We need a big inside caliper for fitters and turners who repair pump housings, gearboxes and bearing seats. They feel the size of a bore, then carry it to a rule or micrometer, so it needs no scale. It has to cover bores from 20 to 500 mm and reach 400 mm deep. In practised hands it should repeat within 0.2 mm. Many of these bores have a lip at the mouth, so it must squeeze past that and come back to the size it was set to. Going from the smallest bore to the largest shouldn't take more than a minute.

It's held in one hand, so keep it under 360 g. The legs should open by themselves as you let them out, whether the tool hangs down or is held level. Closed, it has to fit a drawer 620 mm long and 160 mm wide. If there's anything on it to turn, someone will keep turning it when it's already shut. Allow for 0.3 N·m from the fingers without damage. It will live among oil and chips and rub on steel and cast iron every day.

We expect to sell about 2,000 a year. We're a small metalworking shop that cuts, turns and mills in batches. There's no money for press or forging dies at that number, and one fitter puts each tool together with hand tools.

# The design

## What the bores ask of the legs

Both legs must enter a 20 mm bore side by side. With legs 4.8 mm thick, their outer edges can lie at most √(10² − 2.4²) = 9.7 mm from the centre line. I use 9 mm at the pivot, tapering to 7 mm near the ankle. The feet turn out to 8.6 mm, so they span 17.2 mm when shut.

Pivot to tip is 495 mm. A 500 mm bore then needs 29.3° of swing per leg (495 sin 29.3° + 8.6 cos 29.3° ≈ 250 mm). Shorter legs would swing further, where the opening spring is weaker.

Each leg weighs about 135 g, with its centre of mass 231 mm from the pivot. Held level, the upper leg resists opening with 1.33 N × 231 mm ≈ 307 N mm. Plate ground to 5.8 mm would bring the tool to about 380 g, over the limit, so the legs are ground to 4.8 mm from 5 mm plate.

## A joint without play

| Option | At the brief's limits | Result |
|---|---|---|
| Stiff friction joint, no adjuster | To hold a level leg, it needs 307 ÷ 495 = 0.6 N at the foot to move it. That bends the leg about 0.6 mm. Squeezing past a lip loses the size. | Rejected |
| Rivet, torsion spring and screw | 0.05 mm of play at the rivet becomes 0.05 × 463 ÷ 31.5 = 0.7 mm at the foot. Only about 13 N takes the play up, which a hand can overcome. | Rejected |
| Legs rocking on a loose spool, squeezed by a bow | The opening spring also holds both seats on the spool with about 180 N. | Chosen |

The spool's waist is 4.95 mm in seats of 5 mm. Its flanges stand 4.9 mm apart and keep the 4.8 mm legs in one plane.

The bow presses in notches 2.2 mm above the pivot, so its squeeze swings the feet apart. When shut, 180 N × 2.2 mm gives 396 N mm. The notch flanks are flared for the bow's swing. Above them, horns on the legs meet at 37.2° each, 612 mm across the feet. This open stop comes while the bow is still loaded.

## The bow

The bow is 1.5 mm strip, 34 mm across, rolled 23° further than it sits. Bending is greatest at the crown, so the band narrows from there to its ends. The handle's stud needs a hole in the crown. The band swells to 20 mm beside it, leaving 16.8 mm of metal. Nominal stress is 180 N × 29.8 mm ÷ 6.3 mm³ ≈ 850 MPa. An unswollen 16 mm band would see about 1,120 MPa. The hole is an oval along the band, which eases the stress at its sides.

A 5 mm slot in each end straddles its leg, so the bow can't slip off sideways.

## Fine setting in under a minute

The screw sits 31.5 mm below the pivot. Reaching 500 mm takes 29.6 mm of nut travel, or 49 turns of 0.6 mm. At 60 mm below the pivot it would take 96 turns.

The price is gearing. One turn moves the feet up to 10.3 mm, so 0.2 mm is 7° of turn, or 0.8 mm at the rim of the 13.5 mm nut. The M3.5 × 0.6 thread has a lead angle of 3.5°, so it holds its setting.

A 3.9 mm hole for the screw through a 4.8 mm leg would leave 0.45 mm a side. The screw therefore runs behind the legs, through two posts that turn in blind holes. It is fixed in the left post and slides in the right one. The nut only limits opening: pinch the legs past a lip and the bow returns them to the nut.

The screw is 127 mm long, which leaves 49 mm of free thread beyond the open stop.

## Making 2,000 a year without dies

| Piece | Material | Process | What it asks of the shape |
|---|---|---|---|
| Legs | C45 | Laser-cut, milled and drilled; foot hardened; faces ground and brushed | Flat blank; 0.9 mm floor under the post hole |
| Bow | Spring steel strip | Laser-cut flat, rolled, hardened, tempered on a mandrel, blackened | One thickness; smooth hole edges |
| Spool, washer, nut | 11SMnPb30 | Turned and parted; nut also knurled and tapped; blackened | Round shapes, broken rims |
| Posts | 11SMnPb30 | Turned, cross-drilled; anchor tapped; blackened | Groove wider than its pin |
| Stem | 11SMnPb30 | Turned, knurled, tapped; saddle milled; blackened | Separate stud, so the cutter can cross the end |
| Ball | 11SMnPb30 | Drilled, tapped, form-turned, polished, blackened | Thread deeper than the screw |
| Screw | C45 wire | Cut, chamfered, threaded in a die head, blackened | Wire of full thread diameter |

Bought parts are an M3 × 12 set screw (ISO 4026), an M3 lock nut (ISO 10511) and two 1.5 × 6 mm spring pins (ISO 8752).

## Assembly: the bow goes on last

1. Grease the posts, put one in each leg and drive in its pin.
2. Lock the screw in the left post with thread locker.
3. Put the greased spool in the right leg's seat. Feed the screw through the right post and close the left seat round the waist.
4. Add the washer, the nut and the ball, locking the ball.
5. Lock the stud in the stem, put it through the bow's crown, centre it and tighten the lock nut.
6. Bring the horns together, where the bow needs least spreading. Grease the notches and let the bow's ends into them.

## Check against the brief

- **Bores of 20 to 500 mm:** met; 17.2 to 612 mm across the feet.
- **400 mm deep:** met. In bores up to about 240 mm the screw stays outside, and the reach is at least 444 mm. Larger bores take the screw inside.
- **Repeats within 0.2 mm:** to be tested. A leg bends about 1 mm per newton at the foot, so 0.1 N on both feet already costs 0.2 mm. In a 20 mm bore the 1.8 mm flat across each foot also makes the size read about 0.1 mm small.
- **Past a lip and back:** with the tool hanging, the sliding post lets the legs in and the bow brings them back to the nut. Return to size isn't shown: 0.2 mm at the feet is about 0.012 mm at the nut, so how closely washer and post reseat must be measured before release. Held level, the return is to be tested, as the opening is below.
- **Under a minute:** to be tested; it takes 49 s at one turn a second.
- **Opens by itself, hanging:** met by estimate. At 500 mm about 74 N remains, giving at least 340 N mm, or about 310 N mm after seat friction, against 157 N mm of weight. The margin is gone near 610 mm, beyond the range asked for.
- **Opens by itself, level:** to be tested. Seat friction takes 180 N × 0.15 × 2.5 mm ≈ 67 N mm, leaving 329 against 307 N mm when shut. It is as tight again near 11° of swing. The screw and its parts, hanging on the upper leg, take about 10 N mm more. So thin a margin calls for higher notches, which give the bow a longer arm. Spool and notches must stay greased.
- **Under 360 g:** met, 325 g.
- **Drawer:** met, 550 × 144 mm.
- **0.3 N·m when shut:** not met. It pulls about 400 N on the screw (0.3 N·m ÷ 0.75 mm, friction 0.15). The posts' 3 mm necks reach about 390 MPa. Bending in the legs reaches at most 365 MPa at the pin holes, and the screw's offset behind them adds some twist. The necks are near yield, the legs above the roughly 340 MPa of normalised C45. The legs need quenched and tempered plate and the posts a stronger steel, then a test.
- **Oil, chips and daily rubbing:** to be tested; the feet are hardened.
- **2,000 a year, no dies, hand assembly:** the processes above need no press or forging dies, and the assembly steps only hand tools. The yearly number is open until the hours per tool are worked out.

Three more points stay open. The flanges' 0.1 mm of side play alone would let a foot stray about 4 mm sideways, so alignment rests on square seats and the bow's slotted ends; the seats' squareness still needs a tolerance. Forcing the legs past the open stop levers the seats off the spool. The screw must become about 49 mm shorter, so that the ball stops the nut, and with it the legs, there; that isn't in the model yet. The shut bow works at about 60% of its estimated yield, so its life needs a cycling test.

design.py (build123d, millimetres) builds the pieces and their assembly, and ends with product, the parts list, where each made piece names the folder of its shop programs. Its other words: bodies: what moves as one, the first standing still; joins: how the copies of a body hold; joints: a tree, each at 0 in the pose drawn; after: joints that move first; stops: copies that meet at the end of a range; loops: pins that close a linkage; springs: their two ends; order: each copy with the way it comes from, and how far; show: about six seconds of the product at work; stands: false if it is held, hung or bolted down; yearly: how many are made in a year; spec: the ratings, loads, sizes and flows of such a product.

FILE: design.py
"""Inside spring caliper, 500 mm: two legs rock on a spool, a bow opens them, a nut on a screw draws them shut."""
from math import asin, atan, cos, degrees, radians, sin, sqrt, tan

from build123d import *

OVERALL = 550
REACH = 495  # pivot to tip
PLAY = 0.05  # running clearance
EDGE = 0.3  # chamfer on turned pieces

# Leg, shut: x outward from the centre line, y up from the pivot
LEG_T = 4.8  # ground from 5 plate
LEG_IN, LEG_OUT = 1, 9
HORN = (8.2, 10.8)  # the horns' tips meet here when the legs are wide open; a land blunts their points
KNEE, ANKLE, INSTEP = (7, -443), (4.1, -483), (0, -484)
ANKLE_R, INSTEP_R = 4, 14
TOE_X, TOE_H, TOE_R = 8.6, 4.2, 1.5  # measuring face, with both its edges rounded
TIP = 0.5  # land at the point of the foot
NOTCH = (7.6, 2.2)  # the notch's upper corner, in which the inner edge of the bow's end pivots
FLOOR_L, FLOOR_LEAN = 1.7, 15  # its flat floor: as the leg opens, the bow's end rocks over onto its lower edge
NOTCH_UP, NOTCH_DOWN = 36, 25  # its flanks, flared for the bow's swing
POST = (5, -31.5)  # the posts stand behind the legs
POST_HOLE, POST_DEPTH = 4, 3.9  # a blind hole in the leg's back

# Spool
FLANGE_D, FLANGE_T = 11.5, 1.5
WAIST_D = 5
SIDE_PLAY = 0.1  # of the legs between the flanges

# Bow
BOW_D, BOW_T, BOW_W = 34, 1.5, 16
BOW_TAPER = 6  # degrees a side: the band narrows from the crown to its ends
BOW_FREE = 23  # degrees rolled further than it sits: free, it is a ring with 9.4 between the slots' bottoms
SLOT_W, SLOT_DEPTH = LEG_T + 0.2, 1.2  # each end straddles its leg
CROWN_W, CROWN_BASE, CROWN_BLEND = 20, 13.8, 30  # before and behind the stem the band swells, to make up for its hole
CROWN_HOLE, HOLE_SIDE_R, HOLE_END_R = 3.2, 4.5, 1.3  # an oval along the band, so that no crack starts at its sides

# Stem
STEM_D, GRIP_L = 6.5, 15
DIAMONDS, DIAMOND_ROWS, DIAMOND_W, DIAMOND_DEPTH = 12, 14, 1.8, 0.25  # knurl of the grip
SADDLE_R = 15  # a little tighter than the free bow, so the stem stands on its rim and can't rock
STUD_D, STUD_PITCH, STUD_L, STUD_KEY = 3, 0.5, 12, 1.5  # ISO 4026 M3x12
STUD_IN, STEM_TAP, STEM_DRILL = 5.5, 6.5, 8  # depths of stud, thread and drill in the stem
M3_FLATS, M3_HEX, M3_HEIGHT = 5.5, 2.4, 4  # ISO 10511 M3

# Screw and what it carries
THREAD_D, PITCH, SCREW_L = 3.5, 0.6, 127  # M3.5
BORE = 3.9  # slides on the screw
POST_D, POST_H, POST_AXIS = 7, 7.5, 4  # a post's head behind the leg, and the height of its cross hole
# Each post swivels on a greased journal. A spring pin across the leg lies in the journal's groove and keeps it in
POST_PLAY, GROOVE_D = 0.1, 3
PIN_D, PIN_L, PIN_WALL, PIN_SLOT = 1.5, 6, 0.3, 0.2  # ISO 8752 1.5 x 6
PIN_DEPTH = 2  # under the leg's back
WASHER_D, WASHER_NOSE, WASHER_L, WASHER_RIM = 9, 6.5, 5, 1.2
NUT_D, NUT_L, HEAD_L = 13.5, 15, 6.3
NECK_D, NECK_L, CONE_D = 7, 6.7, 9
RIBS, RIB_DEPTH = 36, 0.3  # straight knurl
BALL_D, COLLAR_D, COLLAR_L = 13, 5.5, 0.7
BALL_SCREW, BALL_TAP, BALL_DRILL = 5, 6.2, 7.5  # depths of screw, thread and drill in the ball
DRILL_POINT = 118

TAP_DRILL = THREAD_D - PITCH
JOURNAL_D, JOURNAL_L = POST_HOLE - POST_PLAY, POST_DEPTH - 2 * POST_PLAY
GROOVE_W, PIN_Y = PIN_D + POST_PLAY, POST[1] - (GROOVE_D + PIN_D + POST_PLAY) / 2
SPOOL_GAP = LEG_T + SIDE_PLAY
BOW_R = (BOW_D - BOW_T) / 2
BOW_INNER = BOW_D / 2 - BOW_T
BOW_SEAT = 180 - degrees(asin(NOTCH[0] / BOW_INNER))  # from the crown to the bottom of a slot
BOW_END = BOW_SEAT + degrees(SLOT_DEPTH / BOW_R)
BOW_Z = REACH + NOTCH[1] + sqrt(BOW_INNER**2 - NOTCH[0] ** 2)
SADDLE_SAG = SADDLE_R - sqrt(SADDLE_R**2 - (STEM_D / 2) ** 2)
STEM_Z = BOW_Z + sqrt(BOW_D**2 - STEM_D**2) / 2 + SADDLE_SAG
STEM_L = OVERALL - STEM_Z
STEM_NUT_Z = BOW_Z + sqrt(BOW_INNER**2 - (M3_FLATS / 2) ** 2)
BALL_CENTRE = COLLAR_L + sqrt(BALL_D**2 - COLLAR_D**2) / 2
SCREW_X, SCREW_Y, SCREW_Z = -POST[0] - POST_D / 2, LEG_T / 2 + POST_AXIS, REACH + POST[1]
WASHER_X = POST[0] + POST_D / 2
NUT_X = WASHER_X + WASHER_L
BALL_X = SCREW_X + SCREW_L - BALL_SCREW
OPEN = degrees(atan(HORN[0] / HORN[1]))  # swing of each leg until the horns meet, at 610 across the feet
NUT_TURN = 360 * (BALL_X - NUT_X - NUT_L) / PITCH  # from shut out to the ball
UP = (Align.CENTER, Align.CENTER, Align.MIN)


def polar(radius, angle):
    return radius * cos(radians(angle)), radius * sin(radians(angle))


def tapped_hole(d, pitch, tap, drill):
    """A blind threaded hole from below, with its depths measured up from z = 0."""
    r = (d - pitch) / 2
    with BuildPart() as hole:
        with BuildSketch(Plane.XZ):
            Polygon((0, -d), (d / 2, -d), (d / 2, tap), (r, tap), (r, drill), (0, drill + r / tan(radians(DRILL_POINT / 2))), align=None)
        revolve(axis=Axis.Z)
    return hole.part


def leg_outline():
    """The leg with its notch, but without its seat."""
    upper, lower = Vector(NOTCH), Vector(NOTCH) + polar(FLOOR_L, FLOOR_LEAN - 90)
    with BuildSketch() as outline:
        Polygon((LEG_IN, LEG_IN), INSTEP, (TOE_X - TIP, -REACH), (TOE_X, -REACH), (TOE_X, TOE_H - REACH), ANKLE, KNEE, (LEG_OUT, 0),
                (LEG_OUT, HORN[1]), HORN, align=None)
        fillet(outline.vertices().sort_by_distance(ANKLE)[0], ANKLE_R)
        fillet(outline.vertices().sort_by_distance(INSTEP)[0], INSTEP_R)
        Polygon(upper + polar(2 * FLOOR_L, NOTCH_UP), upper, lower, lower + polar(2 * FLOOR_L, -NOTCH_DOWN), align=None, mode=Mode.SUBTRACT)
    return outline.sketch


def make_leg(back):
    """The two legs are mirror images: back is the side, +1 or -1 along z, on which the post stands."""
    with BuildPart() as leg:
        with BuildSketch():
            add(leg_outline())
            Circle(WAIST_D / 2, mode=Mode.SUBTRACT)
        extrude(amount=LEG_T / 2, both=True)
        with BuildSketch(Plane.XZ.offset(REACH)):
            with Locations((TOE_X, 0)):
                Rectangle(2 * TOE_R, 2 * LEG_T)
            RectangleRounded(2 * TOE_X, LEG_T, TOE_R, mode=Mode.SUBTRACT)
        extrude(amount=-2 * TOE_H, mode=Mode.SUBTRACT)
        with Locations(Plane((*POST, back * LEG_T / 2), z_dir=(0, 0, back))):
            Hole(POST_HOLE / 2, POST_DEPTH)
        with Locations(Plane((LEG_OUT, PIN_Y, back * (LEG_T / 2 - PIN_DEPTH)), z_dir=(1, 0, 0))):
            Hole(PIN_D / 2, LEG_OUT)
    return leg.part


def make_left_leg():
    return make_leg(1)


def make_right_leg():
    return make_leg(-1)


def make_spool():
    with BuildPart() as spool:
        Cylinder(FLANGE_D / 2, SPOOL_GAP + 2 * FLANGE_T)
        chamfer(spool.edges().filter_by(GeomType.CIRCLE), EDGE)
        with BuildSketch():
            Circle(FLANGE_D / 2)
            Circle((WAIST_D - PLAY) / 2, mode=Mode.SUBTRACT)
        extrude(amount=SPOOL_GAP / 2, both=True, mode=Mode.SUBTRACT)
    return spool.part


def crown_outline():
    """The swelling from above: a disc about the stem, blended into a strip that lies within the band."""
    with BuildSketch() as outline:
        Rectangle(BOW_D, CROWN_BASE)
        Circle(CROWN_W / 2)
        fillet(outline.vertices().filter_by_position(Axis.X, -CROWN_W / 2, CROWN_W / 2), CROWN_BLEND)
    return outline.sketch


def crown_hole():
    with BuildSketch() as hole:
        with Locations((0, HOLE_SIDE_R - CROWN_HOLE / 2)):
            Circle(HOLE_SIDE_R)
        with Locations((0, CROWN_HOLE / 2 - HOLE_SIDE_R)):
            Circle(HOLE_SIDE_R, mode=Mode.INTERSECT)
        fillet(hole.vertices(), HOLE_END_R)
    return hole.sketch


def make_bow():
    with BuildPart() as width:
        with BuildSketch(Plane.YZ):
            Trapezoid(BOW_W, BOW_D, 90 - BOW_TAPER, rotation=180)
        extrude(amount=BOW_D, both=True)
        with BuildSketch(Plane.XY.offset(BOW_R / 2)):
            add(crown_outline())
        extrude(amount=BOW_R)
    with BuildPart() as bow:
        with BuildSketch(Plane.YZ):
            with Locations((0, BOW_R)):
                Rectangle(CROWN_W + 2 * BOW_T, BOW_T)
        revolve(axis=Axis.Y, revolution_arc=BOW_END)
        with BuildSketch(Plane.YZ.rotated((0, BOW_SEAT, 0))):
            with Locations((0, BOW_R)):
                Rectangle(SLOT_W, 2 * BOW_T)
        extrude(amount=2 * SLOT_DEPTH, mode=Mode.SUBTRACT)
        mirror(about=Plane.YZ)
        add(width.part, mode=Mode.INTERSECT)
        extrude(crown_hole(), amount=BOW_D, dir=(0, 0, 1), mode=Mode.SUBTRACT)
    return bow.part


def make_stem():
    with BuildPart() as diamond:
        with BuildSketch(Plane.YZ.offset(DIAMOND_DEPTH)):
            RegularPolygon(DIAMOND_W / 2, 4)
        extrude(amount=-2 * DIAMOND_DEPTH, taper=45)
    with BuildPart() as stem:
        with Locations((0, 0, -1)):
            Cylinder(STEM_D / 2, STEM_L + 1, align=UP)
        chamfer(stem.edges().sort_by(Axis.Z)[-1], EDGE)
        with Locations((0, 0, -SADDLE_R)):
            Cylinder(SADDLE_R, 2 * STEM_D, rotation=(90, 0, 0), mode=Mode.SUBTRACT)
        add(tapped_hole(STUD_D, STUD_PITCH, STEM_TAP, STEM_DRILL), mode=Mode.SUBTRACT)
        step = GRIP_L / (DIAMOND_ROWS + 1)
        with Locations(*[Location((0, 0, STEM_L - step * (row + 1)), (0, 0, row * 180 / DIAMONDS)) for row in range(DIAMOND_ROWS)]):
            with PolarLocations(STEM_D / 2, DIAMONDS, start_angle=90 / DIAMONDS):
                add(diamond.part, mode=Mode.SUBTRACT)
    return stem.part


def make_stud():
    with BuildPart() as stud:
        with BuildSketch():
            Circle(STUD_D / 2)
        extrude(amount=-STUD_L)
        chamfer(stud.edges().sort_by(Axis.Z)[0], EDGE)
        with BuildSketch():
            RegularPolygon(STUD_KEY / 2, 6, major_radius=False)
        extrude(amount=-STUD_D, mode=Mode.SUBTRACT)
    return stud.part


def make_stem_nut():
    with BuildPart() as nut:
        Cylinder(M3_FLATS / 2 + 2 * EDGE, M3_HEX, align=UP)
        chamfer(nut.edges().filter_by(GeomType.CIRCLE), 2 * EDGE)
        with BuildSketch():
            RegularPolygon(M3_FLATS / 2, 6, major_radius=False)
        extrude(amount=M3_HEX, mode=Mode.INTERSECT)
        Cylinder((M3_FLATS - EDGE) / 2, M3_HEIGHT, align=UP)
        fillet(nut.edges().sort_by(Axis.Z)[-1], 2 * EDGE)
        Hole(STUD_D / 2)
    return nut.part


def make_post(cross_hole):
    with BuildPart() as post:
        Cylinder(POST_D / 2, POST_H, align=UP)
        with Locations((0, 0, -JOURNAL_L)):
            Cylinder(JOURNAL_D / 2, JOURNAL_L, align=UP)
        ends = post.edges().filter_by(GeomType.CIRCLE).sort_by(Axis.Z)
        chamfer([ends[0], ends[-1]], EDGE)
        with BuildSketch(Plane.XY.offset(-PIN_DEPTH)):
            Circle(JOURNAL_D / 2)
            Circle(GROOVE_D / 2, mode=Mode.SUBTRACT)
        extrude(amount=GROOVE_W / 2, both=True, mode=Mode.SUBTRACT)
        with Locations(Location((0, 0, POST_AXIS), (0, 90, 0))):
            Hole(cross_hole / 2)
    return post.part


def make_anchor_post():
    return make_post(THREAD_D)


def make_swivel_post():
    return make_post(BORE)


def make_pin():
    with BuildPart() as pin:
        Cylinder(PIN_D / 2, PIN_L)
        chamfer(pin.edges().filter_by(GeomType.CIRCLE), PIN_WALL / 2)
        Hole(PIN_D / 2 - PIN_WALL)
        with Locations((PIN_D / 2, 0)):
            Box(PIN_D, PIN_SLOT, PIN_L, mode=Mode.SUBTRACT)
    return pin.part


def make_screw():
    with BuildPart() as screw:
        Cylinder(THREAD_D / 2, SCREW_L, align=UP)
        chamfer(screw.edges().filter_by(GeomType.CIRCLE), EDGE)
    return screw.part


def make_washer():
    with BuildPart() as washer:
        with BuildSketch(Plane.XZ):
            Polygon((0, 0), (WASHER_NOSE / 2, 0), (WASHER_D / 2, WASHER_L - WASHER_RIM), (WASHER_D / 2, WASHER_L), (0, WASHER_L), align=None)
        revolve(axis=Axis.Z)
        chamfer(washer.edges().sort_by(Axis.Z)[-1], EDGE)
        Hole(BORE / 2)
    return washer.part


def make_nut():
    with BuildPart() as nut:
        with BuildSketch(Plane.XZ):
            Polygon((0, 0), (NECK_D / 2, 0), (NECK_D / 2, NECK_L), (CONE_D / 2, NECK_L), (NUT_D / 2, NUT_L - HEAD_L), (NUT_D / 2, NUT_L), (0, NUT_L), align=None)
        revolve(axis=Axis.Z)
        rims = nut.edges().filter_by(GeomType.CIRCLE).sort_by(Axis.Z)
        chamfer([rims[0], rims[-1]], EDGE)
        with BuildSketch(Plane.XY.offset(NECK_L)):
            with PolarLocations(NUT_D / 2, RIBS):
                RegularPolygon(RIB_DEPTH, 4)
        extrude(amount=NUT_L, mode=Mode.SUBTRACT)
        Hole(THREAD_D / 2)
        Cylinder(BORE / 2, NECK_L, align=UP, mode=Mode.SUBTRACT)  # the neck clears the screw
    return nut.part


def make_ball():
    with BuildPart() as ball:
        with Locations((0, 0, BALL_CENTRE)):
            Sphere(BALL_D / 2)
        Cylinder(COLLAR_D / 2, BALL_CENTRE, align=UP)
        add(tapped_hole(THREAD_D, PITCH, BALL_TAP, BALL_DRILL), mode=Mode.SUBTRACT)
    return ball.part


if __name__ == "__main__":
    pin = make_pin()
    assembly = Compound(children=[
        Location((0, 0, REACH), (90, 0, 0)) * make_spool(),  # Spool-1
        Location((0, 0, REACH), (90, 180, 0)) * make_left_leg(),  # Left leg-1
        Location((0, 0, REACH), (90, 0, 0)) * make_right_leg(),  # Right leg-1
        Location((0, 0, BOW_Z)) * make_bow(),  # Bow-1
        Location((0, 0, STEM_Z)) * make_stem(),  # Stem-1
        Location((0, 0, STEM_Z + STUD_IN - STUD_L), (180, 0, 0)) * make_stud(),  # Stud-1
        Location((0, 0, STEM_NUT_Z), (180, 0, 0)) * make_stem_nut(),  # Stem nut-1
        Location((-POST[0], LEG_T / 2, SCREW_Z), (-90, 0, 0)) * make_anchor_post(),  # Anchor post-1
        Location((POST[0], LEG_T / 2, SCREW_Z), (-90, 0, 0)) * make_swivel_post(),  # Swivel post-1
        *[Location((x, LEG_T / 2 - PIN_DEPTH, REACH + PIN_Y), (0, 90, 0)) * pin for x in (-POST[0], POST[0])],  # Pin
        Location((SCREW_X, SCREW_Y, SCREW_Z), (0, 90, 0)) * make_screw(),  # Screw-1
        Location((WASHER_X, SCREW_Y, SCREW_Z), (0, 90, 0)) * make_washer(),  # Washer-1
        Location((NUT_X, SCREW_Y, SCREW_Z), (0, 90, 0)) * make_nut(),  # Nut-1
        Location((BALL_X, SCREW_Y, SCREW_Z), (0, 90, 0)) * make_ball(),  # Ball-1
    ])


def thread(male, start, end, d=THREAD_D, pitch=PITCH):
    return [{"male": male, "d": d, "pitch": pitch, "from": start, "to": end}]


def spread(swing):
    """How far the posts part, and the nut backs off, when each leg swings out so many degrees."""
    return 2 * (Vector(POST).rotate(Axis.Z, swing).X - POST[0])


def setting(swing):
    return {"move": {"nut": 360 * spread(swing) / PITCH, "left": swing, "right": swing}, "seconds": 0.6, "steady": True}


BLACK, BRIGHT = "blackened steel", "satin steel"
FREE_CUTTING, CARBON = "free-cutting steel 11SMnPb30", "steel C45"
LEGS = ["Left leg-1", "Right leg-1"]
BACKED_OFF = {"nut": 360 * spread(OPEN) / PITCH}
product = {
    "name": "Inside spring caliper, 500 mm",
    "yearly": 2000,
    "pieces": {
        "Left leg": {"folder": "left_leg", "material": CARBON, "finish": BRIGHT},
        "Right leg": {"folder": "right_leg", "material": CARBON, "finish": BRIGHT},
        "Spool": {"folder": "spool", "material": FREE_CUTTING, "finish": BLACK},
        "Bow": {"folder": "bow", "material": "spring steel", "finish": BLACK},
        "Stem": {"folder": "stem", "material": FREE_CUTTING, "finish": BLACK,
                 "threads": thread(False, [0, 0, 0], [0, 0, STEM_TAP], STUD_D, STUD_PITCH)},
        "Stud": {"bought": "ISO4026 M3x12", "finish": "zinc steel"},
        "Stem nut": {"bought": "ISO10511 M3", "finish": "zinc steel"},
        "Anchor post": {"folder": "anchor_post", "material": FREE_CUTTING, "finish": BLACK,
                        "threads": thread(False, [-POST_D / 2, 0, POST_AXIS], [POST_D / 2, 0, POST_AXIS])},
        "Swivel post": {"folder": "swivel_post", "material": FREE_CUTTING, "finish": BLACK},
        "Pin": {"bought": "slotted spring pin ISO 8752 1.5 x 6", "material": "spring steel", "finish": "oiled spring steel", "grams": 0.05},
        "Screw": {"folder": "screw", "material": CARBON, "finish": BLACK, "threads": thread(True, [0, 0, 0], [0, 0, SCREW_L])},
        "Washer": {"folder": "washer", "material": FREE_CUTTING, "finish": BLACK},
        "Nut": {"folder": "nut", "material": FREE_CUTTING, "finish": BLACK, "threads": thread(False, [0, 0, NECK_L], [0, 0, NUT_L])},
        "Ball": {"folder": "ball", "material": FREE_CUTTING, "finish": BLACK, "threads": thread(False, [0, 0, 0], [0, 0, BALL_TAP])},
    },
    "bodies": {
        # The spool is loose in its seats; bow and stem rise from it and the bow's ends close 5.5 as the legs open
        "head": ["Spool-1", "Bow-1", "Stem-1", "Stud-1", "Stem nut-1"],
        "left leg": ["Left leg-1", "Pin-1"],
        "right leg": ["Right leg-1", "Pin-2"],
        "screw": ["Anchor post-1", "Screw-1", "Ball-1"],
        "nut": ["Nut-1"],
        "swivel": ["Swivel post-1", "Washer-1"],  # the washer is loose on the screw and only pressed against the swivel
    },
    "joins": [
        ["Pin-1", "Left leg-1", "press"], ["Pin-2", "Right leg-1", "press"],
        # These three are screwed together and locked with thread locker
        ["Screw-1", "Anchor post-1", "glue"], ["Ball-1", "Screw-1", "glue"], ["Stud-1", "Stem-1", "glue"],
        # The bow springs into the notches; its preload keeps it there, and its ends rock in them
        *[["Bow-1", leg, "snap"] for leg in LEGS],
    ],
    "joints": [
        {"name": "nut", "type": "screw", "on": "screw", "moves": "nut", "at": [NUT_X, SCREW_Y, SCREW_Z], "axis": [1, 0, 0], "pitch": PITCH, "range": [0, NUT_TURN]},
        # The bow keeps swivel and washer against the nut until the horns meet; from there the nut runs free to the ball.
        # The nut limits the opening only: pinched together, the legs lift off it and spring back to the setting.
        {"name": "swivel", "type": "slide", "on": "screw", "moves": "swivel", "at": [POST[0], SCREW_Y, SCREW_Z], "axis": [1, 0, 0], "range": [0, spread(OPEN)], "after": BACKED_OFF},
        # The legs have one freedom, their opening: the bow centres the head between them, so left always equals right
        {"name": "left", "type": "hinge", "on": "head", "moves": "left leg", "at": [0, 0, REACH], "axis": [0, 1, 0], "range": [0, OPEN], "after": BACKED_OFF},
        {"name": "right", "type": "hinge", "on": "head", "moves": "right leg", "at": [0, 0, REACH], "axis": [0, -1, 0], "range": [0, OPEN], "after": BACKED_OFF},
        {"name": "anchor", "type": "hinge", "on": "left leg", "moves": "screw", "at": [-POST[0], 0, SCREW_Z], "axis": [0, -1, 0], "range": [0, OPEN], "after": BACKED_OFF},
    ],
    "loops": [{"between": ["swivel", "right leg"], "at": [POST[0], 0, SCREW_Z], "axis": [0, 1, 0]}],
    "stops": [{"joint": "swivel", "at": 0, "between": LEGS}, {"joint": "swivel", "at": spread(OPEN), "between": LEGS},
              {"joint": "nut", "at": 0, "between": ["Nut-1", "Washer-1"]}, {"joint": "nut", "at": NUT_TURN, "between": ["Nut-1", "Ball-1"]}],
    # The bow pulls these two points together, above the pivot, and so opens the feet.
    "springs": [{"copy": "Bow-1", "from": ["left leg", [-NOTCH[0], 0, REACH + NOTCH[1]]], "to": ["right leg", [NOTCH[0], 0, REACH + NOTCH[1]]]}],
    "order": [
        {"put": ["Right leg-1"]},
        {"put": ["Swivel post-1"], "from": [0, 1, 0], "travel": 10},
        {"put": ["Pin-2"], "from": [1, 0, 0], "travel": 10},
        {"put": ["Spool-1"], "from": [-1, 0, 0], "travel": 15},
        {"group": "left leg", "steps": [{"put": ["Left leg-1"]}, {"put": ["Anchor post-1"], "from": [0, 1, 0], "travel": 10},
                                        {"put": ["Pin-1"], "from": [-1, 0, 0], "travel": 10}, {"put": ["Screw-1"], "from": [1, 0, 0], "travel": 10}]},
        {"put": ["@left leg"], "from": [-1, 0, 0], "travel": 130},
        {"put": ["Washer-1"], "from": [1, 0, 0], "travel": 140},
        {"put": ["Nut-1"], "from": [1, 0, 0], "travel": 150},
        {"put": ["Ball-1"], "from": [1, 0, 0], "travel": 70},
        {"group": "bow", "steps": [{"put": ["Stem-1"]}, {"put": ["Stud-1"], "from": [0, 0, -1], "travel": 8},
                                   {"put": ["Bow-1"], "from": [0, 0, -1], "travel": 8}, {"put": ["Stem nut-1"], "from": [0, 0, -1], "travel": 8}]},
        # The bow goes on last, with the horns together, where it needs less spreading than it has when the legs are shut
        {"put": ["@bow"], "from": [0, 0, 1], "travel": 15},
    ],
    "show": [setting(swing) for swing in (4, 8, 12, 16, 20, 16, 12, 8, 4, 0)],
    "stands": False,
    "spec": {"size": [143, None, OVERALL], "grams": 325, "loads": [{"joint": "nut", "newton_metres": 0.3}]},  # full finger torque
}
